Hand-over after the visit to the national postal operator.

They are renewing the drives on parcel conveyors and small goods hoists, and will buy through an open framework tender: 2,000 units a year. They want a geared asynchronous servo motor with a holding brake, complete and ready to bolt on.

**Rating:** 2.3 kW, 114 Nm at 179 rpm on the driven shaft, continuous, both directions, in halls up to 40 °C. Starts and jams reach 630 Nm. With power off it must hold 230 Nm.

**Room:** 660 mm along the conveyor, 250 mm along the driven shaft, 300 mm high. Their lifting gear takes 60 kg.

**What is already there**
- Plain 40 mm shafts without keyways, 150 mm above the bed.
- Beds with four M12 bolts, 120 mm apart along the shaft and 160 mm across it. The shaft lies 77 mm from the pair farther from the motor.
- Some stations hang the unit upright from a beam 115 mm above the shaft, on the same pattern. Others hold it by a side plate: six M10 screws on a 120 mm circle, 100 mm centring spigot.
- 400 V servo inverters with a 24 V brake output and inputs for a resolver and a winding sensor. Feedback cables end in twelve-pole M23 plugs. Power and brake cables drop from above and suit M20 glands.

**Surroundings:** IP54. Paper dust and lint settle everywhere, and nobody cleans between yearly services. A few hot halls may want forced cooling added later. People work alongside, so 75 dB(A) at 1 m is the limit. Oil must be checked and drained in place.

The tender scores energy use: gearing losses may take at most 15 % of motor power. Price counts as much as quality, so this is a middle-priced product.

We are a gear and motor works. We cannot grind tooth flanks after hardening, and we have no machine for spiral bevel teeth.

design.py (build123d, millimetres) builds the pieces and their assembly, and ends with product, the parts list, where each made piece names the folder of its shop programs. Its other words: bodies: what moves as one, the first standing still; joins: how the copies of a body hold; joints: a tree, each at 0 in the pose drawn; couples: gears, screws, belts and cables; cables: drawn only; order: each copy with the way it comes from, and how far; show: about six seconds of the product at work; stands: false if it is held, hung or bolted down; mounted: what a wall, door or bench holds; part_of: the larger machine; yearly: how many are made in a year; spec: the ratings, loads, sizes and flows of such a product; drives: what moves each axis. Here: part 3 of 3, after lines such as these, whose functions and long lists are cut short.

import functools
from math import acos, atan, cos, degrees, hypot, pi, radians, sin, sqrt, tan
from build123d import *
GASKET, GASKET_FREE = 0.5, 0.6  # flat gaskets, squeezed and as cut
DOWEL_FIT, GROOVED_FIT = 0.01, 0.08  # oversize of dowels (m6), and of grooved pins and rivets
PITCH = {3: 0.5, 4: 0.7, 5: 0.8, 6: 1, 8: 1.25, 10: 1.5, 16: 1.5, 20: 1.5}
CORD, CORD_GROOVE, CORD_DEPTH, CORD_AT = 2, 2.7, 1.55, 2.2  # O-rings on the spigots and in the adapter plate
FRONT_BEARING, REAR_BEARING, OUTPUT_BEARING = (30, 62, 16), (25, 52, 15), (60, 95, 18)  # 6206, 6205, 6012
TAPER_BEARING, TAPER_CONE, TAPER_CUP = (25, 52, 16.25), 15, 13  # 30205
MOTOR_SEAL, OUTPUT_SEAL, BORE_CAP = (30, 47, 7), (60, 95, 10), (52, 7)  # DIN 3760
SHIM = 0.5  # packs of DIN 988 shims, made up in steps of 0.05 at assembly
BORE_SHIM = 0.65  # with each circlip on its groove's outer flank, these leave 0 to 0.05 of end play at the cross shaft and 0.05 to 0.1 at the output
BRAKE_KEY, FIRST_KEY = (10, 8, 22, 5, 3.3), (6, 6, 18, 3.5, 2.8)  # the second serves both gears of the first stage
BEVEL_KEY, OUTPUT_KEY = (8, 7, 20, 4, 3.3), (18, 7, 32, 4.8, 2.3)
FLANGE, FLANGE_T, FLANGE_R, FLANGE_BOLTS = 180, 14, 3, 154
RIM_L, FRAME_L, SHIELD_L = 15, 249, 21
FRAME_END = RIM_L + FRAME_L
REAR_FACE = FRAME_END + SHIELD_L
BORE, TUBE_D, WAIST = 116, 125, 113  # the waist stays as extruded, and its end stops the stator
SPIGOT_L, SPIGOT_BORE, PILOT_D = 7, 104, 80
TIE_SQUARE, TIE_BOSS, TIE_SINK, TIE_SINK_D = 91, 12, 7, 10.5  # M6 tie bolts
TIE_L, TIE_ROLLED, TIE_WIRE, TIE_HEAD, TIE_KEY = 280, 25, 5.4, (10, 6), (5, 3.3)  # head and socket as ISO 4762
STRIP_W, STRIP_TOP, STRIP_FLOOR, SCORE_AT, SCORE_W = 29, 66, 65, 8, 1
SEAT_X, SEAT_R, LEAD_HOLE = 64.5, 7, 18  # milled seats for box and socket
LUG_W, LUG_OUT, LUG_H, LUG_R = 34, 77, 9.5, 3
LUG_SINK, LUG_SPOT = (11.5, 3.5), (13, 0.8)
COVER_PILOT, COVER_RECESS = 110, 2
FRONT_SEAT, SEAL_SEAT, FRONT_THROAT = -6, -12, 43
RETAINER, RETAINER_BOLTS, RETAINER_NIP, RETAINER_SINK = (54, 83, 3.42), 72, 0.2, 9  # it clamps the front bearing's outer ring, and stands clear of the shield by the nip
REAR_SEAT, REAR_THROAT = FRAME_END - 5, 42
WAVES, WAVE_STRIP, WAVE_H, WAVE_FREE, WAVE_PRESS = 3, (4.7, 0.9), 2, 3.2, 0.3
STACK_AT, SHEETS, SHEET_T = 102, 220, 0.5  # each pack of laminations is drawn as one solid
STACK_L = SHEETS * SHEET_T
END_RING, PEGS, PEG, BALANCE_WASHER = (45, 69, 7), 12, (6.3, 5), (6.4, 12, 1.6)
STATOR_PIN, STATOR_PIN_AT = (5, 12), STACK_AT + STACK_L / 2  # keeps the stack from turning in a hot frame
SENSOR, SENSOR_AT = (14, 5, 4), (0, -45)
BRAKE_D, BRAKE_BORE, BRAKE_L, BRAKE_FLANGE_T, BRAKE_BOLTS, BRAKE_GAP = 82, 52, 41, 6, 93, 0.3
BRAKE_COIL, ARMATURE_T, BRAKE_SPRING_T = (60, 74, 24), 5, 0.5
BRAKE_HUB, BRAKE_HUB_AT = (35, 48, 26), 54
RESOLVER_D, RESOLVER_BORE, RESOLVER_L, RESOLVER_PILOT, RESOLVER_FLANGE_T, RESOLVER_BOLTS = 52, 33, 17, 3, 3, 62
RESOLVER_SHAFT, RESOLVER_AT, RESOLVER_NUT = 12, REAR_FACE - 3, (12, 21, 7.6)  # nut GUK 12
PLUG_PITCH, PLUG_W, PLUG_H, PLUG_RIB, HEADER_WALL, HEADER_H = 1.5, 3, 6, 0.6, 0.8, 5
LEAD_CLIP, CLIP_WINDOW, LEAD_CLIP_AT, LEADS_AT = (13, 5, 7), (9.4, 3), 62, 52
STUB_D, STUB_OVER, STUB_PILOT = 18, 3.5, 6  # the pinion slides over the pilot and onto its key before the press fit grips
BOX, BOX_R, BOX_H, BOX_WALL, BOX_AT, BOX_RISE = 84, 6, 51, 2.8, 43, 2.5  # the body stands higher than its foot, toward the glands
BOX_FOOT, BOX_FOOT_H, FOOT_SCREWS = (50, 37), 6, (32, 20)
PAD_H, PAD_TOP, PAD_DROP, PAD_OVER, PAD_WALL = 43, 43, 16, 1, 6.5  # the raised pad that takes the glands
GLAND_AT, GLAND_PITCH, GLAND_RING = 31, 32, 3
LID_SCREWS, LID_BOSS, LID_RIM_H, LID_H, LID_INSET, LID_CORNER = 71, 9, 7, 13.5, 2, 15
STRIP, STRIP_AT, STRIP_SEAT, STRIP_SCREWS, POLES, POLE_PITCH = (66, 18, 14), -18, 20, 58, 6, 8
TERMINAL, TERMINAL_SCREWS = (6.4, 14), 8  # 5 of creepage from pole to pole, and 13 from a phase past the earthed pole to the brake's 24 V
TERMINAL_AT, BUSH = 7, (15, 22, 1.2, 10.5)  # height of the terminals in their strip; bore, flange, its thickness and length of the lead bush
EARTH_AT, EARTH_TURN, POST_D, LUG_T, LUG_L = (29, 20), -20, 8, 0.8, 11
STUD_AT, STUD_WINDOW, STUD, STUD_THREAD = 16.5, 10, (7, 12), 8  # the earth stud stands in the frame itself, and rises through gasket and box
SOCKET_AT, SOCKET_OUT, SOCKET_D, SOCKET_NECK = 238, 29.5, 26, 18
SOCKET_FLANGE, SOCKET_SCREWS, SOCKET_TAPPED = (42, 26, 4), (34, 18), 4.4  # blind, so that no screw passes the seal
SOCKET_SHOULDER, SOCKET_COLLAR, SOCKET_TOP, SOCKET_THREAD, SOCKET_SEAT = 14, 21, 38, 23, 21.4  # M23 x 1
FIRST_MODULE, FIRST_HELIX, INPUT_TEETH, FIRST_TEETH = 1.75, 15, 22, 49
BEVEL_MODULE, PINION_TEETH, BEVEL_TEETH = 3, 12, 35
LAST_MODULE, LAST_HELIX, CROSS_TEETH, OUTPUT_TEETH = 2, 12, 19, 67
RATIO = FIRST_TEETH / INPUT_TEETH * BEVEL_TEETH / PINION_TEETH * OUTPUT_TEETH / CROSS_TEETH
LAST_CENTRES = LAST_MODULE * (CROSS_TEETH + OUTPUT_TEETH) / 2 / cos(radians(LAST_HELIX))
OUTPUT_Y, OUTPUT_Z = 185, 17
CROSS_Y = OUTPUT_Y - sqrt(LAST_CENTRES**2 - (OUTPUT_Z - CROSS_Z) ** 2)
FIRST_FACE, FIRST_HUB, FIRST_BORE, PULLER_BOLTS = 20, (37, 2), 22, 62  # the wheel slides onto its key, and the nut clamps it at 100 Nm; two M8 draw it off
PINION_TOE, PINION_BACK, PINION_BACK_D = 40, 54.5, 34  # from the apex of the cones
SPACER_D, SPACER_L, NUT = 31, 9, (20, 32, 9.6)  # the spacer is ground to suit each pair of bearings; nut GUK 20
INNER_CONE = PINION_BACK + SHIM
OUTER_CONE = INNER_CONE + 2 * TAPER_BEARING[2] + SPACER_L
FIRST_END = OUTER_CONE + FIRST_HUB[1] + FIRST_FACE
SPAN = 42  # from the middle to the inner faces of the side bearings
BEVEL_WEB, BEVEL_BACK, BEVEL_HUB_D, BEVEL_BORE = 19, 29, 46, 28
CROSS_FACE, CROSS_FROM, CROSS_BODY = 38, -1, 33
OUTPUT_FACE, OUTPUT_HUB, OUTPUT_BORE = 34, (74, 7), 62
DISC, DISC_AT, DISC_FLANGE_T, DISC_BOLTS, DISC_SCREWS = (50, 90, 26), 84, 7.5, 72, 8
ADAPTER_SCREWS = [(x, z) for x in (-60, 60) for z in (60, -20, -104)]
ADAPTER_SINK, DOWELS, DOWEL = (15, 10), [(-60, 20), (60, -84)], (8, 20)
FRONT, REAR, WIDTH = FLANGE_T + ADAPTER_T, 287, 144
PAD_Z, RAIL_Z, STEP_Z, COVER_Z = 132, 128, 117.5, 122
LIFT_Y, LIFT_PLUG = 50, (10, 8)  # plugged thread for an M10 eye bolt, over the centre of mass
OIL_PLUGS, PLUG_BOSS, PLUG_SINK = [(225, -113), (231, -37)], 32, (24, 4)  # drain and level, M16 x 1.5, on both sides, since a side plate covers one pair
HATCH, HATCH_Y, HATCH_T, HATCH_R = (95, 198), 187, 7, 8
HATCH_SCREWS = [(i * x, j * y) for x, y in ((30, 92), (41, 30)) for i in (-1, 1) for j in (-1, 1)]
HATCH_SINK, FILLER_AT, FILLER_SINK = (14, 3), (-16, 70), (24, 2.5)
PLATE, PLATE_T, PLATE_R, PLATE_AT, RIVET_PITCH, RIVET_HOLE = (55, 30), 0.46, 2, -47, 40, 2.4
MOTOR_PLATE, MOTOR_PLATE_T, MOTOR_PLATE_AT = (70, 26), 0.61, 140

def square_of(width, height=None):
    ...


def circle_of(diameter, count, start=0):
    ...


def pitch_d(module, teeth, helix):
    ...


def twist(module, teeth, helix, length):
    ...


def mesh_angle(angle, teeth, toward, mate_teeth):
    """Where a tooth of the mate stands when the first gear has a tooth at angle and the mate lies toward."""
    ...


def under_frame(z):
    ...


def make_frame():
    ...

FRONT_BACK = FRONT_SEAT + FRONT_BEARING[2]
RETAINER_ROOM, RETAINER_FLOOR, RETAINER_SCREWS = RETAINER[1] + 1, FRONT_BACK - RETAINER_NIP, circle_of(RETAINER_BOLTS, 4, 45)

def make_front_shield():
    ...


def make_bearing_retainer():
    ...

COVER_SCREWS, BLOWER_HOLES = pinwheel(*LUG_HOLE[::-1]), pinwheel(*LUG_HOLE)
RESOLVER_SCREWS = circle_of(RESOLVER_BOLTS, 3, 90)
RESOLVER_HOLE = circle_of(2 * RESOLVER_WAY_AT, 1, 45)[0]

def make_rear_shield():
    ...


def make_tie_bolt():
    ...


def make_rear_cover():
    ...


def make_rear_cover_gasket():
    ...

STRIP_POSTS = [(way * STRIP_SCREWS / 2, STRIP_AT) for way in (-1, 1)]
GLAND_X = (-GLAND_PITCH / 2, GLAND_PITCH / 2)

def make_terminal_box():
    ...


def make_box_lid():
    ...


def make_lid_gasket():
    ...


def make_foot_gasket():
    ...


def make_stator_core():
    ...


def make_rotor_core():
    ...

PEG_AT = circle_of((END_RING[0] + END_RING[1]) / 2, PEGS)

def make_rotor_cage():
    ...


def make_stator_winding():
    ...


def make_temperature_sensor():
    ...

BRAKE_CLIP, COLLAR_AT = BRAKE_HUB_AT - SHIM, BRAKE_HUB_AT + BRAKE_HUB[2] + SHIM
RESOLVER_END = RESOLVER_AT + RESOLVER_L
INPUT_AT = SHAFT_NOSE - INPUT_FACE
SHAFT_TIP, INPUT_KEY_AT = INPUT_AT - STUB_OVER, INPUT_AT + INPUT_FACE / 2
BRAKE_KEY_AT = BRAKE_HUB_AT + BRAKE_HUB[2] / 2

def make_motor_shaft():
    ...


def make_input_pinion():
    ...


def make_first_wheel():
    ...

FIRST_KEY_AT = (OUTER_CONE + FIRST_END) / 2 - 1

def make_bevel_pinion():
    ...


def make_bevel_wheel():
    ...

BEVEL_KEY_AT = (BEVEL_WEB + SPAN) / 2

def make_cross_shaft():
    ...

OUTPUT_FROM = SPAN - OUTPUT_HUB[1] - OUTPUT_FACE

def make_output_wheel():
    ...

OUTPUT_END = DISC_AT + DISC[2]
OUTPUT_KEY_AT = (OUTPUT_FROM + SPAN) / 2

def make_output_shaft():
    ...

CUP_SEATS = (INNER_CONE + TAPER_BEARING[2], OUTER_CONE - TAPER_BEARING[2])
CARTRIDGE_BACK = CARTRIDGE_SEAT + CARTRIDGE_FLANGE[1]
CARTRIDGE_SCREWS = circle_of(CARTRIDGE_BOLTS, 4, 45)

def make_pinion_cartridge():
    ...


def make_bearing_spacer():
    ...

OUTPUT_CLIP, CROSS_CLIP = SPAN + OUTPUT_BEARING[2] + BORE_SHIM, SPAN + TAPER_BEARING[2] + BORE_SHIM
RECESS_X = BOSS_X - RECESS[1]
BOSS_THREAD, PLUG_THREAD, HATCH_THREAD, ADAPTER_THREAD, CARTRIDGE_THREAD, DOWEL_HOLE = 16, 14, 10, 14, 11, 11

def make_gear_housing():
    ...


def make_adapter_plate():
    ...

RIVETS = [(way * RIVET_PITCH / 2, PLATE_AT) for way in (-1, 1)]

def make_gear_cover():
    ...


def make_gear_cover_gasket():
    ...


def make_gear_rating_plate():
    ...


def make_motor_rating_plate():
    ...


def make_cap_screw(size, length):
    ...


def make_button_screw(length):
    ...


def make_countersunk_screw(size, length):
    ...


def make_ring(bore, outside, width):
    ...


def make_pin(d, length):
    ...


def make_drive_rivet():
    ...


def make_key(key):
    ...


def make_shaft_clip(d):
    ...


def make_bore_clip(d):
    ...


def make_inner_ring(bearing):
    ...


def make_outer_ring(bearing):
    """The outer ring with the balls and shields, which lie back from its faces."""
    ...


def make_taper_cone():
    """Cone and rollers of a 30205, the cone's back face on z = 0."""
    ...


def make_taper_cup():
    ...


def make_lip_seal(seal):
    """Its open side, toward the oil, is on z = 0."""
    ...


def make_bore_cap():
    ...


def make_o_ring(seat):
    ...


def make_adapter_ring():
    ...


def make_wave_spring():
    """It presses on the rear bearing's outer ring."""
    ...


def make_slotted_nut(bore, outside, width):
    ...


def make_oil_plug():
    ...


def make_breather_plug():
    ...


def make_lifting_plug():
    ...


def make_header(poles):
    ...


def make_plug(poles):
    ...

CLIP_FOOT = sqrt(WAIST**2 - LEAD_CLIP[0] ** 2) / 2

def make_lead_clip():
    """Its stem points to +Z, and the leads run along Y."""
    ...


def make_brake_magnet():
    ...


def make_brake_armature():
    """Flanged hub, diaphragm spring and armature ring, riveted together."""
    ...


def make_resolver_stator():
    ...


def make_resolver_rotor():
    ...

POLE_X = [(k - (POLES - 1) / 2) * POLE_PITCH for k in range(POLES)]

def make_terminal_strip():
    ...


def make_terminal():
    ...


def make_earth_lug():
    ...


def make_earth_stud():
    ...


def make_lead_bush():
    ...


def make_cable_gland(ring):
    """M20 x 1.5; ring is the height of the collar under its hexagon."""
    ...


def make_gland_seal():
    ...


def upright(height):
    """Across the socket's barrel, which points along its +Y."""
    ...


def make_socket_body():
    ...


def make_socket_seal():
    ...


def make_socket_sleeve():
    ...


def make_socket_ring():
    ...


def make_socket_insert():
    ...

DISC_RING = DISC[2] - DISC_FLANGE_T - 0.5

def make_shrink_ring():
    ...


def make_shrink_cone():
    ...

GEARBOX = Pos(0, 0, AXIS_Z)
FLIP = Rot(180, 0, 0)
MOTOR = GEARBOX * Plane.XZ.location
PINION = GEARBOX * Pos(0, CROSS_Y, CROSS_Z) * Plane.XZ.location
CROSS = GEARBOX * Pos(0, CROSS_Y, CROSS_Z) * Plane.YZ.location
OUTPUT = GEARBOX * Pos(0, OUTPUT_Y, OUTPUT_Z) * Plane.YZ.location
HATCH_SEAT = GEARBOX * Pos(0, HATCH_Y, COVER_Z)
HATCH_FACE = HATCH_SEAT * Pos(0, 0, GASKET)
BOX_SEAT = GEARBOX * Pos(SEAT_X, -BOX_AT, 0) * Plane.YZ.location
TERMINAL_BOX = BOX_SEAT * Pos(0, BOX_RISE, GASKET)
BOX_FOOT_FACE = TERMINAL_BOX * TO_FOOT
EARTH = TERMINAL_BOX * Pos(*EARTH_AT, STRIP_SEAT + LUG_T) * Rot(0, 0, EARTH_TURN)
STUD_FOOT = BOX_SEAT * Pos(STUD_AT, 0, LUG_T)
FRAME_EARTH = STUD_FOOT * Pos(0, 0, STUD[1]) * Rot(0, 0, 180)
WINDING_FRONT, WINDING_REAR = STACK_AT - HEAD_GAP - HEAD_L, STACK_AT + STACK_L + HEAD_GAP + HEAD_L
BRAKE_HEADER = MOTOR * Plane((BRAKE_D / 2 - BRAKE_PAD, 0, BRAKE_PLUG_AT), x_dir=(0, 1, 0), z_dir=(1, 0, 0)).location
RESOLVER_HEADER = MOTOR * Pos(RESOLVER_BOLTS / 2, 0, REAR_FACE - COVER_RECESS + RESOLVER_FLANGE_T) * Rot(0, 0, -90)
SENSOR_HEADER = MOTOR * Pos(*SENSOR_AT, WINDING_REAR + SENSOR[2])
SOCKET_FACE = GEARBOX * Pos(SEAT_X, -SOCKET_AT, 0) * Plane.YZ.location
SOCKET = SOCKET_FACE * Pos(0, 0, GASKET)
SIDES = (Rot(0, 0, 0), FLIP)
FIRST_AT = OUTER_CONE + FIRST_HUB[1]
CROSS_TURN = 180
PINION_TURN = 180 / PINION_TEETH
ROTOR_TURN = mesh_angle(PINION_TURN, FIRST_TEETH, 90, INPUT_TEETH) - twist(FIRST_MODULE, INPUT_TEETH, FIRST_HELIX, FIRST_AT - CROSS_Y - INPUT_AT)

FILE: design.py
OUTPUT_TURN = mesh_angle(CROSS_TURN + twist(LAST_MODULE, CROSS_TEETH, LAST_HELIX, OUTPUT_FROM - CROSS_FROM), CROSS_TEETH,
                         degrees(acos((OUTPUT_Y - CROSS_Y) / LAST_CENTRES)), OUTPUT_TEETH)
ROTOR = MOTOR * Rot(0, 0, ROTOR_TURN)
PINION_SHAFT = PINION * Rot(0, 0, PINION_TURN)
CROSS_SHAFT = CROSS * Rot(0, 0, CROSS_TURN)
OUTPUT_SHAFT = OUTPUT * Rot(0, 0, OUTPUT_TURN)


def up(z, x=0, y=0):
    return Pos(x, y, z)


def in_keyway(key, d, z):
    return Pos(d / 2 - key[3], 0, z)


if __name__ == "__main__":
    screw = functools.cache(make_cap_screw)
    cone, cup, bore_cap, oil_plug, terminal = make_taper_cone(), make_taper_cup(), make_bore_cap(), make_oil_plug(), make_terminal()
    hatch_screw, disc_screw, frame_ring = make_button_screw(12), make_button_screw(20), make_o_ring(BORE)
    gland_seats = [TERMINAL_BOX * Plane((x, PAD_TOP, GLAND_AT), x_dir=(0, 0, 1), z_dir=(0, 1, 0)).location for x in GLAND_X]
    taper_seats = [PINION * up(INNER_CONE), PINION * up(OUTER_CONE) * FLIP, *[CROSS * side * up(SPAN) for side in SIDES]]
    assembly = Compound(children=[
        GEARBOX * make_gear_housing(),  # Gear housing-1
        HATCH_SEAT * make_gear_cover_gasket(),  # Gear cover gasket-1
        HATCH_FACE * make_gear_cover(),  # Gear cover-1
        *[HATCH_FACE * up(HATCH_T - HATCH_SINK[1], *p) * hatch_screw for p in HATCH_SCREWS],  # Gear cover screw
        HATCH_FACE * up(HATCH_T, 0, PLATE_AT) * make_gear_rating_plate(),  # Gear rating plate-1
        *[HATCH_FACE * up(HATCH_T + PLATE_T, *p) * make_drive_rivet() for p in RIVETS],  # Drive rivet
        HATCH_FACE * up(HATCH_T - FILLER_SINK[1], *FILLER_AT) * make_breather_plug(),  # Breather plug-1
        *[GEARBOX * Plane((way * (WIDTH / 2 - PLUG_SINK[1]), *p), z_dir=(way, 0, 0)).location * oil_plug for way in (-1, 1) for p in OIL_PLUGS],  # Oil plug
        GEARBOX * up(STEP_Z, 0, LIFT_Y) * make_lifting_plug(),  # Lifting plug-1
        MOTOR * up(CORD_DEPTH - CORD / 2 - FRONT) * make_adapter_ring(),  # Adapter O-ring-1
        MOTOR * up(-FLANGE_T) * make_adapter_plate(),  # Adapter plate-1
        *[MOTOR * up(-FRONT - DOWEL_HOLE, *p) * make_pin(DOWEL[0] + DOWEL_FIT, DOWEL[1]) for p in DOWELS],  # Dowel
        *[MOTOR * up(-FLANGE_T - ADAPTER_SINK[1], *p) * screw(8, 20) for p in ADAPTER_SCREWS],  # Adapter screw
        *[MOTOR * up(0, *p) * screw(10, 30) for p in square_of(FLANGE_BOLTS)],  # Flange screw
        OUTPUT_SHAFT * make_output_shaft(),  # Output shaft-1
        OUTPUT_SHAFT * up(OUTPUT_FROM) * make_output_wheel(),  # Output wheel-1
        OUTPUT_SHAFT * in_keyway(OUTPUT_KEY, OUTPUT_BORE, OUTPUT_KEY_AT) * make_key(OUTPUT_KEY),  # Output key-1
        *[OUTPUT * side * up(SPAN) * make_inner_ring(OUTPUT_BEARING) for side in SIDES],  # Output bearing inner ring
        *[OUTPUT * side * up(SPAN) * make_outer_ring(OUTPUT_BEARING) for side in SIDES],  # Output bearing outer ring
        *[OUTPUT * side * up(OUTPUT_CLIP - BORE_SHIM) * make_ring(75, OUTPUT_BEARING[1] - 0.2, BORE_SHIM) for side in SIDES],  # Output shim
        *[OUTPUT * side * up(OUTPUT_CLIP) * make_bore_clip(95) for side in SIDES],  # Output circlip
        *[OUTPUT * side * up(RECESS_X - 1 - OUTPUT_SEAL[2]) * make_lip_seal(OUTPUT_SEAL) for side in SIDES],  # Output seal
        OUTPUT_SHAFT * up(DISC_AT) * make_shrink_ring(),  # Shrink disc ring-1
        OUTPUT_SHAFT * up(DISC_AT) * make_shrink_cone(),  # Shrink disc cone-1
        *[OUTPUT_SHAFT * up(OUTPUT_END - 3.5, *p) * disc_screw for p in circle_of(DISC_BOLTS, DISC_SCREWS)],  # Shrink disc screw
        CROSS_SHAFT * make_cross_shaft(),  # Cross shaft-1
        CROSS_SHAFT * FLIP * make_bevel_wheel(),  # Bevel wheel-1
        CROSS_SHAFT * in_keyway(BEVEL_KEY, BEVEL_BORE, -BEVEL_KEY_AT) * make_key(BEVEL_KEY),  # Bevel key-1
        *[seat * cone for seat in taper_seats],  # Taper bearing cone
        *[seat * cup for seat in taper_seats],  # Taper bearing cup
        *[CROSS * side * up(CROSS_CLIP - BORE_SHIM) * make_ring(42, TAPER_BEARING[1] - 0.2, BORE_SHIM) for side in SIDES],  # Cup shim
        *[CROSS * side * up(CROSS_CLIP) * make_bore_clip(52) for side in SIDES],  # Cross circlip
        *[CROSS * side * up(WIDTH / 2 - 1 - BORE_CAP[1]) * bore_cap for side in SIDES],  # Bore cap
        PINION_SHAFT * make_bevel_pinion(),  # Bevel pinion-1
        PINION * up(PINION_BACK) * make_ring(TAPER_BEARING[0] + 0.1, 35, SHIM),  # Pinion shim-1
        PINION * up(INNER_CONE + TAPER_CONE) * make_bearing_spacer(),  # Bearing spacer-1
        PINION * make_pinion_cartridge(),  # Pinion cartridge-1
        *[PINION * up(CARTRIDGE_BACK, *p) * make_button_screw(16) for p in CARTRIDGE_SCREWS],  # Cartridge screw
        PINION_SHAFT * in_keyway(FIRST_KEY, FIRST_BORE, FIRST_KEY_AT) * make_key(FIRST_KEY),  # First key-1
        PINION_SHAFT * up(FIRST_AT) * make_first_wheel(),  # First wheel-1
        PINION * up(FIRST_END) * make_slotted_nut(*NUT),  # Slotted nut-1
        ROTOR * up(INPUT_AT) * make_input_pinion(),  # Input pinion-1
        ROTOR * in_keyway(FIRST_KEY, STUB_D, INPUT_KEY_AT) * make_key(FIRST_KEY),  # First key-2
        MOTOR * up(INPUT_AT) * FLIP * make_shaft_clip(STUB_D),  # Pinion circlip-1
        ROTOR * make_motor_shaft(),  # Motor shaft-1
        ROTOR * up(STACK_AT) * make_rotor_core(),  # Rotor core-1
        ROTOR * up(STACK_AT) * make_rotor_cage(),  # Rotor cage-1
        *[ROTOR * up(STACK_AT) * end * up(END_RING[2], *PEG_AT[0]) * make_ring(*BALANCE_WASHER) for end in (FLIP, up(STACK_L))],  # Balancing washer
        MOTOR * up(STACK_AT) * make_stator_core(),  # Stator core-1
        MOTOR * up(STACK_AT) * make_stator_winding(),  # Stator winding-1
        MOTOR * up(WINDING_REAR, *SENSOR_AT) * make_temperature_sensor(),  # Temperature sensor-1
        SENSOR_HEADER * make_header(2),  # Sensor header-1
        BRAKE_HEADER * make_header(2),  # Brake header-1
        *[header * up(HEADER_WALL) * make_plug(2) for header in (SENSOR_HEADER, BRAKE_HEADER)],  # Two-pole plug
        MOTOR * Plane((CLIP_FOOT, 0, LEAD_CLIP_AT), x_dir=(0, 1, 0), z_dir=(1, 0, 0)).location * make_lead_clip(),  # Lead clip-1
        MOTOR * make_front_shield(),  # Front shield-1
        MOTOR * up(-FLANGE_T - CORD_AT - CORD_GROOVE / 2) * make_o_ring(PILOT_D),  # Pilot O-ring-1
        *[MOTOR * up(z) * frame_ring for z in (RIM_L + CORD_AT + CORD_GROOVE / 2, FRAME_END - CORD_AT - CORD_GROOVE / 2)],  # Frame O-ring
        MOTOR * up(SEAL_SEAT - MOTOR_SEAL[2]) * make_lip_seal(MOTOR_SEAL),  # Motor seal-1
        MOTOR * up(FRONT_SEAT) * make_inner_ring(FRONT_BEARING),  # Front bearing inner ring-1
        MOTOR * up(FRONT_SEAT) * make_outer_ring(FRONT_BEARING),  # Front bearing outer ring-1
        MOTOR * up(FRONT_BACK) * make_bearing_retainer(),  # Bearing retainer-1

        *[MOTOR * up(FRONT_BACK + RETAINER[2] - (RETAINER_SINK - 2.24 * 4) / 2, *p) * make_countersunk_screw(4, 12) for p in RETAINER_SCREWS],  # Retainer screw
        MOTOR * up(FRONT_SEAT) * FLIP * make_shaft_clip(30),  # Shaft circlip-1
        MOTOR * up(RIM_L) * make_brake_magnet(),  # Brake magnet-1
        MOTOR * up(RIM_L + BRAKE_L - BRAKE_COIL[2] - 1) * make_ring(*BRAKE_COIL),  # Brake coil-1
        *[MOTOR * up(RIM_L + BRAKE_FLANGE_T, *p) * screw(5, 16) for p in circle_of(BRAKE_BOLTS, 4, 45)],  # Brake screw
        ROTOR * up(BRAKE_HUB_AT) * make_brake_armature(),  # Brake armature-1
        ROTOR * in_keyway(BRAKE_KEY, BRAKE_HUB[0], BRAKE_KEY_AT) * make_key(BRAKE_KEY),  # Brake key-1
        *[MOTOR * up(z) * make_ring(BRAKE_HUB[0] + 0.1, 45, SHIM) for z in (BRAKE_CLIP, COLLAR_AT - SHIM)],  # Brake shim
        MOTOR * up(BRAKE_CLIP) * FLIP * make_shaft_clip(35),  # Hub circlip-1
        MOTOR * up(RIM_L) * make_frame(),  # Frame-1
        MOTOR * under_frame(STATOR_PIN_AT).location * FLIP * make_pin(STATOR_PIN[0] + GROOVED_FIT, STATOR_PIN[1]),  # Stator pin-1
        GEARBOX * Plane((-STRIP_TOP, -MOTOR_PLATE_AT, 0), x_dir=(0, 1, 0), z_dir=(-1, 0, 0)).location * make_motor_rating_plate(),  # Motor rating plate-1
        MOTOR * up(REAR_SEAT) * make_inner_ring(REAR_BEARING),  # Rear bearing inner ring-1
        MOTOR * up(REAR_SEAT) * make_outer_ring(REAR_BEARING),  # Rear bearing outer ring-1
        MOTOR * up(REAR_SEAT + REAR_BEARING[2] - WAVE_PRESS) * make_wave_spring(),  # Wave spring-1
        MOTOR * up(FRAME_END) * make_rear_shield(),  # Rear shield-1
        *[MOTOR * up(REAR_FACE - TIE_SINK, *p) * make_tie_bolt() for p in square_of(TIE_SQUARE)],  # Tie bolt
        MOTOR * up(RESOLVER_AT) * make_resolver_rotor(),  # Resolver rotor-1
        MOTOR * up(RESOLVER_END) * make_slotted_nut(*RESOLVER_NUT),  # Resolver nut-1
        MOTOR * up(REAR_FACE - COVER_RECESS) * make_resolver_stator(),  # Resolver stator-1
        RESOLVER_HEADER * make_header(6),  # Resolver header-1
        RESOLVER_HEADER * up(HEADER_WALL) * make_plug(6),  # Resolver plug-1
        *[MOTOR * up(REAR_FACE - COVER_RECESS + RESOLVER_FLANGE_T, *p) * screw(4, 10) for p in RESOLVER_SCREWS],  # Resolver screw
        MOTOR * up(REAR_FACE) * make_rear_cover_gasket(),  # Rear cover gasket-1
        MOTOR * up(REAR_FACE + GASKET) * make_rear_cover(),  # Rear cover-1
        *[MOTOR * up(REAR_FACE + GASKET + LUG_H - LUG_SINK[1], *p) * screw(5, 16) for p in COVER_SCREWS],  # Rear cover screw
        BOX_SEAT * make_foot_gasket(),  # Foot gasket-1
        TERMINAL_BOX * make_terminal_box(),  # Terminal box-1
        BOX_FOOT_FACE * up(BOX_WALL) * make_lead_bush(),  # Lead bush-1
        *[BOX_FOOT_FACE * up(BOX_WALL, *p) * screw(4, 10) for p in square_of(*FOOT_SCREWS)],  # Box screw
        TERMINAL_BOX * up(STRIP_SEAT, 0, STRIP_AT) * make_terminal_strip(),  # Terminal strip-1
        *[TERMINAL_BOX * up(STRIP_SEAT + TERMINAL_AT, x, STRIP_AT) * terminal for x in POLE_X],  # Terminal
        *[TERMINAL_BOX * up(STRIP_SEAT + 4, *p) * screw(4, 10) for p in STRIP_POSTS],  # Strip screw
        STUD_FOOT * make_earth_stud(),  # Earth stud-1
        *[place * make_earth_lug() for place in (FRAME_EARTH, EARTH)],  # Earth lug
        *[place * make_ring(4.3, 8, LUG_T) for place in (STUD_FOOT * up(-LUG_T), FRAME_EARTH * up(LUG_T), EARTH * up(-LUG_T))],  # Earth washer
        *[place * screw(4, 8) for place in (FRAME_EARTH * up(2 * LUG_T), EARTH * up(LUG_T))],  # Earth screw
        TERMINAL_BOX * up(BOX_H) * make_lid_gasket(),  # Lid gasket-1
        TERMINAL_BOX * up(BOX_H + GASKET) * make_box_lid(),  # Box lid-1
        *[TERMINAL_BOX * up(BOX_H + GASKET + LID_RIM_H, *p) * screw(4, 16) for p in square_of(LID_SCREWS)],  # Lid screw
        gland_seats[0] * make_cable_gland(GLAND_RING),  # Power gland-1
        gland_seats[1] * make_cable_gland(0),  # Brake gland-1
        gland_seats[0] * up(GLAND_RING + 14) * make_gland_seal(),  # Power gland seal-1
        gland_seats[1] * up(14) * make_gland_seal(),  # Brake gland seal-1
        SOCKET_FACE * make_socket_seal(),  # Feedback socket seal-1
        SOCKET * make_socket_body(),  # Feedback socket body-1
        SOCKET * upright(SOCKET_SHOULDER).location * make_socket_sleeve(),  # Feedback socket sleeve-1
        SOCKET * upright(SOCKET_COLLAR + 1).location * make_socket_ring(),  # Feedback socket ring-1
        SOCKET * upright(SOCKET_COLLAR).location * make_socket_insert(),  # Feedback socket insert-1
        *[SOCKET * up(SOCKET_FLANGE[2], *p) * screw(3, 8) for p in square_of(*SOCKET_SCREWS)],  # Socket screw
    ])


# ================================================================ product
REARWARD, FORWARD, RIGHT, LEFT, ABOVE, BELOW = [0, -1, 0], [0, 1, 0], [1, 0, 0], [-1, 0, 0], [0, 0, 1], [0, 0, -1]
BLACK, STEEL, DARK, ALUMINIUM, GEAR_STEEL = "#17161b paint", "steel", "blackened steel", "aluminium", "case-hardening steel 16MnCr5"


def copies(name, count, first=1):
    return [f"{name}-{k}" for k in range(first, first + count)]


def point(place, x=0, y=0, z=0):
    return [round(v, 3) for v in (place * Pos(x, y, z)).position]


def heading(place, x, y, z):
    return [round(v, 4) for v in ((place * Pos(x, y, z)).position - place.position).normalized()]


def made(name, material, finish, **more):
    return {name: {"folder": name.lower().replace(" ", "_"), "material": material, "finish": finish, **more}}


def bought(names, what, finish=None, material=None, **more):
    return {name: {"bought": what, **({"finish": finish} if finish else {}), **({"material": material} if material else {}), **more} for name in names.split(", ")}


def ball_bearing(name, what, outer_grams):
    steel = (what, STEEL, "bearing steel 100Cr6")
    return {**bought(f"{name} inner ring", *steel), **bought(f"{name} outer ring", *steel, grams=outer_grams)}


def thread(male, d, pitch, start, end):
    return {"male": male, "d": d, "pitch": pitch, "from": list(start), "to": list(end)}


def put(names, way=None, travel=0, **more):
    return {"put": names.split(", ") if isinstance(names, str) else names, **({"from": way, "travel": travel} if way else {}), **more}


def lead(d, finish, *marks):
    return {"d": d, "finish": finish, "through": [["frame", point(place, *at), heading(place, *way)] for place, at, way in marks]}


def box_lead(d, finish, inside, hole, pole):
    """From its marks in the motor, through the frame's hole and down onto one pole of the strip."""
    return lead(d, finish, *inside, (BOX_FOOT_FACE, (*hole, -5), (0, 0, 1)), (BOX_FOOT_FACE, (*hole, 4), (0, 0, 1)),
                (TERMINAL_BOX, ((hole[0] + POLE_X[pole]) / 2, 12, TERMINAL_TOP - 7), (0, 0.1, 1)), (TERMINAL_BOX, (POLE_X[pole], TERMINAL_END, TERMINAL_TOP), (0, -1, 0)))


def phase_lead(finish, side, pole):
    """From the end winding through the clip, which keeps it 10 from the brake's armature."""
    return box_lead(2.4, finish, [(MOTOR, (47, 3 * side, WINDING_FRONT), (0, 0, -1)), (MOTOR, (LEADS_AT, 3 * side, LEAD_CLIP_AT + 3), (0, 0, -1)),
                                  (MOTOR, (LEADS_AT, 3 * side, LEAD_CLIP_AT - 8), (0, 0, -1))], (-3, 3 * side), pole)


TERMINAL_END, TERMINAL_TOP, PLUG_TOP = STRIP_AT + TERMINAL[1] / 2, STRIP_SEAT + TERMINAL_AT + 1, HEADER_WALL + PLUG_H
SOCKET_INSIDE = lambda x: [(SOCKET, (x, 0, -4), (0, 0, 1)), (SOCKET, (x, -1, SOCKET_OUT - 12), (0, 0, 1)), (SOCKET, (x, SOCKET_SHOULDER - 2, SOCKET_OUT), (0, 1, 0)), (SOCKET, (x, SOCKET_COLLAR, SOCKET_OUT), (0, 1, 0))]
BRAKE, RESOLVER = "permanent-magnet holding brake 22 Nm, 24 V 18 W", "frameless resolver size 21, one pole pair, 10 V 4 kHz"
CAGE_ROTOR = f"die-cast cage rotor, 69.4 x 36 x {STACK_L:g}, 28 skewed bars of Al 99.7, turned true to its bore within 0.02"
KTY = "KTY 83-110 winding temperature sensor with reinforced insulation, 4 kV, and a keyed header"
FEEDBACK, SHRINK_DISC = "M23 angled receptacle, 12 pins, 160 V 7 A", "shrink disc 50 x 90, 940 Nm"
GLAND = "cable gland M20 x 1.5, nickel-plated brass, IP68, with blanking seal"
GLAND_THREAD = [thread(True, 20, 1.5, (0, 0, 0), (0, 0, -6))]
blind = lambda size, places, z, depth: [thread(False, size, PITCH[size], (x, y, z), (x, y, z - depth)) for x, y in places]

product = {
    "name": "Geared asynchronous servo motor, 2.3 kW, 114 Nm",
    "yearly": 2000,
    "pieces": {
        **made("Gear housing", "cast iron", BLACK),
        **made("Adapter plate", "cast iron", BLACK),
        **made("Gear cover", "aluminium A380", BLACK),
        **made("Frame", "aluminium 6063-T6", BLACK),
        **made("Front shield", "aluminium A356", BLACK),
        **made("Rear shield", "aluminium A356", BLACK),
        **made("Rear cover", "aluminium A380", BLACK),
        **made("Terminal box", "aluminium A380", BLACK),
        **made("Box lid", "aluminium A380", BLACK),
        **made("Motor shaft", "steel C45", STEEL),
        **made("Input pinion", GEAR_STEEL, STEEL),
        **made("First wheel", GEAR_STEEL, STEEL),
        **made("Bevel pinion", GEAR_STEEL, STEEL),
        **made("Bevel wheel", GEAR_STEEL, STEEL),
        **made("Cross shaft", GEAR_STEEL, STEEL),
        **made("Output wheel", GEAR_STEEL, STEEL),
        **made("Output shaft", "steel C45", STEEL),
        **made("Pinion cartridge", "steel C45", STEEL),
        **made("Bearing spacer", "steel C45", STEEL),
        **made("Bearing retainer", "mild steel S235", STEEL),
        **made("Tie bolt", "bolt steel 23MnB4", DARK, threads=[thread(True, 6, 1, (0, 0, TIE_ROLLED - TIE_L), (0, 0, -TIE_L))]),
        **made("Gear cover gasket", "rubber NBR", "black rubber"),
        **made("Rear cover gasket", "rubber EPDM", "black rubber"),
        **made("Foot gasket", "rubber EPDM", "black rubber"),
        **made("Lid gasket", "rubber EPDM", "black rubber"),
        **made("Gear rating plate", "aluminium 5052-H32", BLACK),
        **made("Motor rating plate", "aluminium 5052-H32", ALUMINIUM),
        **bought("Stator core", f"interlocked stator lamination pack, 116 x 70, 36 slots, {SHEETS} sheets of 0.5", STEEL, "electrical steel M400-50A"),
        **bought("Rotor core", CAGE_ROTOR, STEEL, "electrical steel M400-50A"),  # the lamination maker sells the pack with its cage cast in
        **bought("Rotor cage", CAGE_ROTOR, ALUMINIUM, "aluminium 1050-H14", set=True),
        **bought("Balancing washer", "ISO7089 M6", "zinc steel"),  # as many as G 2.5 asks in each plane; one is drawn
        **bought("Stator winding", "enamelled copper wire class H in slot liners, wound as a 4-pole star of 140 turns a phase, 390 V 5.8 A 2.3 kW", "copper", "copper", grams=1500),
        **bought("Temperature sensor, Sensor header", KTY, "white plastic", "PPS-GF40"),
        **bought("Brake header", BRAKE, "white plastic", "PPS-GF40"),
        **bought("Resolver header", RESOLVER, "white plastic", "PPS-GF40"),
        **bought("Two-pole plug", "keyed friction-lock crimp plug, 2 poles at 1.5 mm, 2 A, 180 C", "white plastic", "PPS-GF40"),
        **bought("Resolver plug", "keyed friction-lock crimp plug, 6 poles at 1.5 mm, 2 A, 180 C", "white plastic", "PPS-GF40"),
        **bought("Lead clip", "snap-in cable clip for a 4 mm hole, 180 C", "white plastic", "PPSU"),
        **bought("Brake magnet, Brake armature", BRAKE, "zinc steel", "steel C45"),
        **bought("Brake coil", BRAKE, "copper", "copper", grams=200),
        **bought("Resolver stator", RESOLVER, STEEL, "steel C45", grams=180),
        **bought("Resolver rotor", RESOLVER, "copper", "steel C45", grams=80),
        **bought("Feedback socket body", FEEDBACK, BLACK, "zinc", grams=70),
        **bought("Feedback socket seal", "flat flange seal 42 x 26 x 0.6 FKM for an M23 receptacle", "black rubber", "rubber FKM"),
        **bought("Feedback socket sleeve", FEEDBACK, "nickel", "zinc", grams=20),
        **bought("Feedback socket ring", FEEDBACK, "black rubber", "rubber FKM"),
        **bought("Feedback socket insert", FEEDBACK, "#d8c77a plastic", "PBT-GF30 V0", grams=6),
        **bought("Terminal strip", "barrier terminal strip, 6 poles at 8 mm, 450 V 24 A", "#b9b4a4 plastic", "bakelite"),
        **bought("Terminal", "barrier terminal strip, 6 poles at 8 mm, 450 V 24 A", "brass", "brass C260"),
        **bought("Power gland, Brake gland", GLAND, "nickel", "brass C360", threads=GLAND_THREAD),
        **bought("Power gland seal, Brake gland seal", GLAND, "black rubber", "rubber NBR"),
        **ball_bearing("Front bearing", "ball bearing 6206-2Z C3 with high-temperature grease, 30 x 62 x 16", 130),
        **ball_bearing("Rear bearing", "ball bearing 6205-2Z C3 with high-temperature grease, 25 x 52 x 15", 85),
        **ball_bearing("Output bearing", "ball bearing 6012, 60 x 95 x 18", 250),
        **bought("Taper bearing cone, Taper bearing cup", "taper roller bearing 30205, 25 x 52 x 16.25", STEEL, "bearing steel 100Cr6", grams=75),
        **bought("Shrink disc ring", SHRINK_DISC, STEEL, "alloy steel 42CrMo4", threads=blind(6, circle_of(DISC_BOLTS, DISC_SCREWS), DISC_RING, DISC_RING)),
        **bought("Shrink disc cone", SHRINK_DISC, STEEL, "alloy steel 42CrMo4"),
        **bought("Motor seal", "radial shaft seal DIN 3760 A 30 x 47 x 7 FKM", "#6b4630 rubber", "rubber FKM"),
        **bought("Output seal", "radial shaft seal DIN 3760 A 60 x 95 x 10 NBR", "black rubber", "rubber NBR"),
        **bought("Bore cap", "rubber-coated sealing cap 52 x 7 NBR", "black rubber", "rubber NBR"),
        **bought("Frame O-ring", "O-ring 112 x 2 FKM", "black rubber", "rubber FKM"),
        **bought("Pilot O-ring", "O-ring 76 x 2 NBR", "black rubber", "rubber NBR"),
        **bought("Adapter O-ring", "O-ring 138 x 2 NBR", "black rubber", "rubber NBR"),
        **bought("Wave spring", f"wave spring washer for a 52 mm bearing, {WAVES} waves of {WAVE_STRIP[1]} strip, {WAVE_FREE} free, 330 N at {WAVE_H}", DARK, "spring steel", flexible=True),
        **bought("Shaft circlip", "circlip DIN 471 30 x 1.5", DARK, "spring steel", flexible=True),
        **bought("Hub circlip", "circlip DIN 471 35 x 1.5", DARK, "spring steel", flexible=True),
        **bought("Pinion circlip", "circlip DIN 471 18 x 1.2", DARK, "spring steel", flexible=True),
        **bought("Cross circlip", "circlip DIN 472 52 x 2", DARK, "spring steel", flexible=True),
        **bought("Output circlip", "circlip DIN 472 95 x 3", DARK, "spring steel", flexible=True),
        **bought("Cup shim", "shim rings DIN 988 42 x 52, 0.5 + 0.15", STEEL, "spring steel"),
        **bought("Output shim", "shim rings DIN 988 75 x 95, 0.5 + 0.15", STEEL, "spring steel"),
        **bought("Brake shim", "shim ring DIN 988 35 x 45 x 0.5", STEEL, "spring steel"),  # they set the brake's gap, and are chosen by gauging magnet and armature from the bearing's face and its shoulder before the rotor goes in
        **bought("Pinion shim", "shim ring DIN 988 25 x 35 x 0.5", STEEL, "spring steel"),
        **bought("Brake key", "parallel key DIN 6885 A 10 x 8 x 22", STEEL, "steel C45"),
        **bought("First key", "parallel key DIN 6885 A 6 x 6 x 18", STEEL, "steel C45"),
        **bought("Bevel key", "parallel key DIN 6885 A 8 x 7 x 20", STEEL, "steel C45"),
        **bought("Output key", "parallel key 18 x 7 x 32, low section of DIN 6885-3", STEEL, "steel C45"),
        **bought("Slotted nut", "self-locking slotted nut GUK M20 x 1, 32 x 9.6", STEEL, "steel C45", threads=[thread(False, NUT[0], 1, (0, 0, 0), (0, 0, NUT[2]))]),
        **bought("Oil plug", "screw plug DIN 908 M16 x 1.5 with captive seal", BLACK, "steel C45", threads=[thread(True, 16, 1.5, (0, 0, 0), (0, 0, -12))]),
        **bought("Breather plug", "breather screw plug M16 x 1.5 with sintered filter and captive seal", BLACK, "steel C45", threads=[thread(True, 16, 1.5, (0, 0, 0), (0, 0, -12))]),
        **bought("Drive rivet", "grooved drive rivet ISO 8746 2 x 4", "zinc steel", "cold-heading steel C10C"),
        **bought("Resolver nut", "self-locking slotted nut GUK M12 x 1", STEEL, "steel C45", threads=[thread(False, RESOLVER_SHAFT, 1, (0, 0, 0), (0, 0, RESOLVER_NUT[2]))]),
        **bought("Dowel", "ISO2338 8x20"),
        **bought("Lifting plug", "push-in protection plug for an M10 thread", "#b9b8c4 plastic", "LDPE"),
        **bought("Stator pin", "grooved pin ISO 8740 5 x 12", STEEL, "free-cutting steel 11SMnPb30"),
        **bought("Earth washer", "serrated lock washer DIN 6798 A 4.3", "zinc steel", "spring steel"),
        **bought("Earth stud", "hexagon spacer M4 x 12, male and female, nickel-plated brass", "nickel", "brass C360",
                 threads=[thread(True, 4, PITCH[4], (0, 0, 0), (0, 0, -STUD_THREAD)), *blind(4, [(0, 0)], STUD[1], STUD_THREAD)]),
        **bought("Earth lug", "crimp ring terminal DIN 46234 4 - 2.5", "nickel", "copper"),
        **bought("Lead bush", "flanged rubber grommet for an 18 mm hole, EPDM", "black rubber", "rubber EPDM"),
        **bought("Flange screw", "ISO4762 M10x30", "zinc steel"),
        **bought("Adapter screw", "ISO4762 M8x20"),
        **bought("Cartridge screw", "ISO7380 M6x16"),
        **bought("Retainer screw", "ISO10642 M4x12"),
        **bought("Brake screw", "ISO4762 M5x16"),
        **bought("Rear cover screw", "ISO4762 M5x16", BLACK),
        **bought("Lid screw", "ISO4762 M4x16", BLACK),
        **bought("Resolver screw, Box screw, Strip screw", "ISO4762 M4x10"),
        **bought("Earth screw", "ISO4762 M4x8"),
        **bought("Socket screw", "ISO4762 M3x8", BLACK),
        **bought("Gear cover screw", "ISO7380 M6x12", BLACK),
        **bought("Shrink disc screw", "ISO7380 M6x20"),  # they come with the disc, whose maker sets their form and torque
    },
    "bodies": {
        "frame": ["Gear housing-1"],
        "output": ["Output shaft-1", "Output wheel-1", "Output key-1", *copies("Output bearing inner ring", 2), "Shrink disc ring-1", "Shrink disc cone-1", *copies("Shrink disc screw", DISC_SCREWS)],
        "cross shaft": ["Cross shaft-1", "Bevel wheel-1", "Bevel key-1", *copies("Taper bearing cone", 2, 3)],
        "bevel pinion": ["Bevel pinion-1", "Pinion shim-1", "Bearing spacer-1", "First key-1", "First wheel-1", "Slotted nut-1", *copies("Taper bearing cone", 2)],
        "rotor": ["Motor shaft-1", "Input pinion-1", "First key-2", "Pinion circlip-1", "Rotor cage-1", "Rotor core-1", *copies("Balancing washer", 2),
                  "Front bearing inner ring-1", "Rear bearing inner ring-1", "Shaft circlip-1", "Hub circlip-1", "Brake armature-1", "Brake key-1", *copies("Brake shim", 2), "Resolver rotor-1", "Resolver nut-1"],
    },
    "joins": [
        ["Stator core-1", "Frame-1", "press"],  # the hot frame is shrunk over the stack
        ["Stator pin-1", "Frame-1", "press"], ["Stator pin-1", "Stator core-1", "press"],  # its hole is carried on into the stack after shrinking
        ["Rotor core-1", "Motor shaft-1", "press"],
        *[[washer, "Rotor cage-1", "stake"] for washer in copies("Balancing washer", 2)],
        ["Stator winding-1", "Stator core-1", "glue"],  # wedged, laced with its leads and impregnated with varnish
        ["Temperature sensor-1", "Stator winding-1", "glue"],  # laced in and varnished with the winding
        ["Motor rating plate-1", "Frame-1", "glue"],
        ["Input pinion-1", "Motor shaft-1", "press"],
        ["Two-pole plug-1", "Sensor header-1", "press"], ["Two-pole plug-2", "Brake header-1", "press"], ["Resolver plug-1", "Resolver header-1", "press"],
        ["Brake header-1", "Brake magnet-1", "glue"],  # potted with the coil by the brake's maker
        ["Lead clip-1", "Frame-1", "snap"], ["Lifting plug-1", "Gear housing-1", "press"],
        ["Front bearing inner ring-1", "Motor shaft-1", "press"], ["Rear bearing inner ring-1", "Motor shaft-1", "press"],
        ["Motor seal-1", "Front shield-1", "press"],
        ["Taper bearing cone-1", "Bevel pinion-1", "press"], ["Taper bearing cone-2", "Bevel pinion-1", "press"],
        ["Taper bearing cup-1", "Pinion cartridge-1", "press"], ["Taper bearing cup-2", "Pinion cartridge-1", "press"],
        ["Bevel wheel-1", "Cross shaft-1", "press"], ["Taper bearing cone-3", "Cross shaft-1", "press"], ["Taper bearing cone-4", "Cross shaft-1", "press"],
        ["Output wheel-1", "Output shaft-1", "press"],
        ["Shrink disc cone-1", "Output shaft-1", "press"],  # it slides on, and grips once its screws are tightened over the machine's shaft
        *[[ring, "Output shaft-1", "press"] for ring in copies("Output bearing inner ring", 2)],
        *[[part, "Gear housing-1", "press"] for part in (*copies("Output seal", 2), *copies("Bore cap", 2), *copies("Dowel", 2))],
        ["Feedback socket sleeve-1", "Feedback socket body-1", "press"], ["Feedback socket insert-1", "Feedback socket sleeve-1", "press"],  # one unit as sold
        ["Lead bush-1", "Terminal box-1", "press"],
        *[[rivet, "Gear cover-1", "press"] for rivet in copies("Drive rivet", 2)],
    ],
    "joints": [
        {"name": "output", "type": "hinge", "on": "frame", "moves": "output", "at": point(OUTPUT), "axis": RIGHT},
        {"name": "cross shaft", "type": "hinge", "on": "frame", "moves": "cross shaft", "at": point(CROSS), "axis": RIGHT},
        {"name": "bevel pinion", "type": "hinge", "on": "frame", "moves": "bevel pinion", "at": point(PINION, z=CUP_SEATS[0]), "axis": FORWARD},
        {"name": "rotor", "type": "hinge", "on": "frame", "moves": "rotor", "at": point(MOTOR), "axis": FORWARD},
    ],
    "couples": [
        {"follows": "cross shaft", "drive": "output", "ratio": -OUTPUT_TEETH / CROSS_TEETH, "between": ["Cross shaft-1", "Output wheel-1"]},
        {"follows": "bevel pinion", "drive": "cross shaft", "ratio": -BEVEL_TEETH / PINION_TEETH, "between": ["Bevel pinion-1", "Bevel wheel-1"]},
        {"follows": "rotor", "drive": "bevel pinion", "ratio": -FIRST_TEETH / INPUT_TEETH, "between": ["Input pinion-1", "First wheel-1"]},
    ],
    # 5.4 Nm at 4100 rpm through 22.9 : 1 at 92 %; the inverter limits the motor to 30 Nm
    "drives": [{"joint": "output", "by": ["Stator winding-1", "Rotor cage-1"], "rated": 114, "peak": 630, "speed": round(4100 / RATIO * 6), "brake": True}],
    # Supply, all from the servo inverter in its own cabinet, whose safe torque-off input is the stop circuit:
    #   power stage, 3 x 390 V, 5.8 A rated, 30 A peak: power gland, poles 1 to 3, three 1.5 mm2 leads to the winding
    #   protective earth: pole 4, between the phases and the 24 V; one 1.5 mm2 lead to the stud in the frame's bare seat, and one to the box's faced post,
    #     each locked by a serrated washer that bites into the aluminium; neither screw holds anything else
    #   brake output, 24 V, 0.75 A: brake gland, poles 5 and 6, two 0.5 mm2 leads with reinforced insulation to the brake's plug; without supply the brake holds
    #   resolver input, 10 V 4 kHz, 50 mA: socket pins 1, 2 and 4 to 7, a six-core lead to the plug under the rear cover
    #   temperature input, 2 mA: socket pins 11 and 12, a two-core lead with reinforced insulation to the sensor's plug
    # The inverter holds the fuses, the overload trip at 155 C in the winding, and the brake's varistor
    "cables": [
        phase_lead("black plastic", -1, 0),
        phase_lead("brown plastic", 0, 1),
        phase_lead("grey plastic", 1, 2),
        box_lead(1.6, "red plastic", [(BRAKE_HEADER, (-PLUG_PITCH / 2, 0, PLUG_TOP), (0, 0, 1))], (3, -1.5), 4),
        box_lead(1.6, "blue plastic", [(BRAKE_HEADER, (PLUG_PITCH / 2, 0, PLUG_TOP), (0, 0, 1))], (4, 1.5), 5),
        lead(2.4, "#9bb82a plastic", (TERMINAL_BOX, (POLE_X[3] - 1.3, TERMINAL_END, TERMINAL_TOP), (0, 1, 0)), (TERMINAL_BOX, (2, 14, TERMINAL_TOP - 3), (0, 1, -0.3)),
             (TERMINAL_BOX, (9, 22, TERMINAL_TOP - 9), (1, 0, -0.7)), (FRAME_EARTH, (0, -LUG_L, 1.7), (0, 1, 0))),
        lead(2.4, "#9bb82a plastic", (TERMINAL_BOX, (POLE_X[3] + 1.3, TERMINAL_END, TERMINAL_TOP), (0, 1, 0.2)), (EARTH, (0, -LUG_L, 1.7), (0, 1, -0.2))),
        lead(3, "grey plastic", (RESOLVER_HEADER, (0, 0, PLUG_TOP), (0, 0, 1)), (MOTOR, (RESOLVER_HOLE[0], RESOLVER_HOLE[1] / 2, REAR_FACE + 18), (0, 1, 0)),
             (MOTOR, (*RESOLVER_HOLE, REAR_FACE - 1), (0, 0, -1)), (MOTOR, (*RESOLVER_HOLE, FRAME_END + 2), (0, 0, -1)), (MOTOR, (38, 12, SOCKET_AT + 8), (0.4, -1, -0.6)), *SOCKET_INSIDE(-2.5)),
        lead(1.8, "white plastic", (SENSOR_HEADER, (0, 0, PLUG_TOP), (0, 0, 1)), (SENSOR_HEADER, (8, 1, PLUG_TOP + 6), (1, 0.2, 0)), (MOTOR, (34, -26, WINDING_REAR + 9), (0.5, 1, -0.3)),
             (MOTOR, (46, -5, WINDING_REAR + 3), (0.8, 1, 0)), *SOCKET_INSIDE(1.5)),
    ],
    "order": [
        {"group": "stator", "steps": [
            put("Stator core-1"),
            put("Stator winding-1", in_place="wound"),
            put("Temperature sensor-1, Sensor header-1", REARWARD, 10),
            put("Frame-1", FORWARD, FRAME_L),  # hot, until its waist stops on the stack
            put("Stator pin-1", BELOW, 20),
            put("Lead clip-1", path=[[CLIP_FOOT - SEAT_X - 1, 0, 0], [0, LEAD_CLIP_AT, 0]]),  # with the phase leads, which go out through their hole while both ends are open
            put("Feedback socket seal-1", RIGHT, 30),
            put("Feedback socket body-1, Feedback socket sleeve-1, Feedback socket ring-1, Feedback socket insert-1", RIGHT, 30),  # wired on the bench; its two plugs go in first
            put(copies("Socket screw", 4), RIGHT, 55),
            put("Two-pole plug-1", REARWARD, 30),
        ]},
        {"group": "rotor", "steps": [
            put("Motor shaft-1"),
            put("Rotor core-1, Rotor cage-1", REARWARD, 225),
            put("Brake shim-2", FORWARD, 145),
            put("Brake key-1", heading(ROTOR, 1, 0, 0), 15),
            put("Brake armature-1", FORWARD, 145),
            put("Brake shim-1", FORWARD, 120),
            put("Hub circlip-1", FORWARD, 120),
            put("Balancing washer-1", path=[[0, 8, 0], [50 * v for v in heading(ROTOR, 1, 0, 0)]]),  # the rotor is balanced on its journals, in two planes
            put("Balancing washer-2", REARWARD, 95),
            put("Rear bearing inner ring-1, Rear bearing outer ring-1", REARWARD, 55),
        ]},
        {"group": "rear shield", "steps": [put("Rear shield-1"), put("Frame O-ring-2", FORWARD, 10), put("Wave spring-1", FORWARD, 25)]},
        {"group": "motor", "steps": [
            put("Front shield-1"),
            put("Front bearing inner ring-1, Front bearing outer ring-1", REARWARD, 35),
            put("Bearing retainer-1", REARWARD, 20),
            put(copies("Retainer screw", 4), REARWARD, 25),
            put("Brake magnet-1, Brake coil-1, Brake header-1", REARWARD, 15),
            put(copies("Brake screw", 4), REARWARD, 55),
            put("Frame O-ring-1", REARWARD, 50),
            put("@rotor", REARWARD, 120),
            put("Shaft circlip-1", FORWARD, 55),
            put("Motor seal-1", FORWARD, 50),
            put("Pilot O-ring-1", FORWARD, 45),
            put("First key-2", heading(ROTOR, 1, 0, 0), 20),
            put("Input pinion-1", FORWARD, 30),  # pressed on while the shaft's rear end is free to take the force
            put("Pinion circlip-1", FORWARD, 10),
            put("@stator", REARWARD, 300),
            put("Two-pole plug-2", RIGHT, 35),  # straight in through the lead hole
            put("@rear shield", REARWARD, 55),  # the resolver's plug is passed through it on the way
            put(copies("Tie bolt", 4), REARWARD, TIE_L + 40),
            put("Resolver rotor-1", REARWARD, 30),
            put("Resolver nut-1", REARWARD, 12),
            put("Resolver stator-1, Resolver header-1", REARWARD, 30),
            put(copies("Resolver screw", 3), REARWARD, 35),
            put("Resolver plug-1", REARWARD, 25),
            put("Rear cover gasket-1", REARWARD, 25),
            put("Rear cover-1", REARWARD, 30),
            put(copies("Rear cover screw", 4), REARWARD, 40),
            put("Earth washer-1", RIGHT, 30),
            put("Earth stud-1", RIGHT, 30),
            put("Foot gasket-1", RIGHT, 30),
            put("Terminal box-1", RIGHT, 30),
            put(copies("Box screw", 4), RIGHT, 65),
            put("Lead bush-1", RIGHT, 65),
            put(["Terminal strip-1", *copies("Terminal", POLES)], RIGHT, 35),
            put([*copies("Strip screw", 2), "Earth lug-1", "Earth washer-3"], RIGHT, 45),
            put("Earth washer-2, Earth lug-2", RIGHT, 45),
            put(copies("Earth screw", 2), RIGHT, 50),
            put("Lid gasket-1", RIGHT, 10),
            put("Box lid-1", RIGHT, 10),
            put(copies("Lid screw", 4), RIGHT, 25),
            put("Power gland-1, Power gland seal-1", ABOVE, 55),
            put("Brake gland-1, Brake gland seal-1", ABOVE, 55),
            put("Motor rating plate-1", LEFT, 30),
        ]},
        {"group": "cross shaft", "steps": [put("Cross shaft-1"), put("Bevel key-1", heading(CROSS_SHAFT, 1, 0, 0), 15)]},
        {"group": "cartridge", "steps": [
            put("Bevel pinion-1"),
            put("Pinion shim-1", REARWARD, 80),
            put("Taper bearing cone-1, Taper bearing cup-1", REARWARD, 80),
            put("Bearing spacer-1", REARWARD, 65),
            put("Pinion cartridge-1", REARWARD, 75),
            put("Taper bearing cone-2, Taper bearing cup-2", REARWARD, 50),
            put("First key-1", heading(PINION_SHAFT, 1, 0, 0), 40),
        ]},
        {"group": "output shaft", "steps": [put("Output shaft-1"), put("Output key-1", heading(OUTPUT_SHAFT, 1, 0, 0), 15)]},
        {"group": "adapter", "steps": [put("Adapter plate-1"), put("Adapter O-ring-1", FORWARD, 10)]},
        put("Gear housing-1"),
        put("Bevel wheel-1", path=[[25, 0, 0], [0, 30, 0], [0, 0, 260]]),
        put("@cross shaft", RIGHT, 180),
        put("Taper bearing cone-3, Taper bearing cup-3", RIGHT, 40),
        put("Taper bearing cone-4, Taper bearing cup-4", LEFT, 40),
        *[put(f"{name}-{k}", way, 25) for name in ("Cup shim", "Cross circlip", "Bore cap") for k, way in ((1, RIGHT), (2, LEFT))],
        put("@cartridge", REARWARD, 90),
        put(copies("Cartridge screw", 4), REARWARD, 60),
        put("First wheel-1", REARWARD, 35),  # by hand; it comes off as easily, for the cartridge's screws and shim
        put("Slotted nut-1", REARWARD, 12),
        put("Output wheel-1", path=[[0, 3, 7], [-9, 0, 0], [0, 0, 190]]),
        put("@output shaft", LEFT, 195),
        put("Output bearing inner ring-1, Output bearing outer ring-1", RIGHT, 75),
        put("Output bearing inner ring-2, Output bearing outer ring-2", LEFT, 45),
        *[put(f"{name}-{k}", way, 60) for name in ("Output shim", "Output circlip", "Output seal") for k, way in ((1, RIGHT), (2, LEFT))],
        put("Shrink disc ring-1, Shrink disc cone-1", RIGHT, 30),
        put(copies("Shrink disc screw", DISC_SCREWS), RIGHT, 30),
        put(copies("Oil plug", 2), LEFT, 30),
        put(copies("Oil plug", 2, 3), RIGHT, 30),
        put(copies("Dowel", 2), REARWARD, 25),
        put("@adapter", REARWARD, 15),
        put(copies("Adapter screw", 6), REARWARD, 35),
        put("@motor", REARWARD, 50, lead=round(pi * pitch_d(FIRST_MODULE, INPUT_TEETH, FIRST_HELIX) / tan(radians(FIRST_HELIX)), 1), at=point(MOTOR)),  # the motor goes in straight while the gears turn into mesh
        put(copies("Flange screw", 4), REARWARD, 40),
        put("Gear cover gasket-1", ABOVE, 15),
        put("Gear cover-1", ABOVE, 15),
        put(copies("Gear cover screw", 8), ABOVE, 20),
        put("Gear rating plate-1", ABOVE, 10),
        put(copies("Drive rivet", 2), ABOVE, 10),
        put("Breather plug-1", ABOVE, 20),  # after filling with 1.2 l of CLP 220, up to the level plug
        put("Lifting plug-1", ABOVE, 25),
    ],
    "show": [{"move": {"output": 360}, "seconds": 2.5}, {"move": {"output": 180}, "seconds": 1.5}, {"move": {"output": 0}, "seconds": 2}],
    "stands": False,
    "mounted": ["Gear housing-1"],
    "part_of": "conveyor or hoist",
    "spec": {"grams": 50000, "volts": 390, "watts": 2300, "ip": 54, "loads": [{"joint": "output", "newton_metres": 114}]},
}
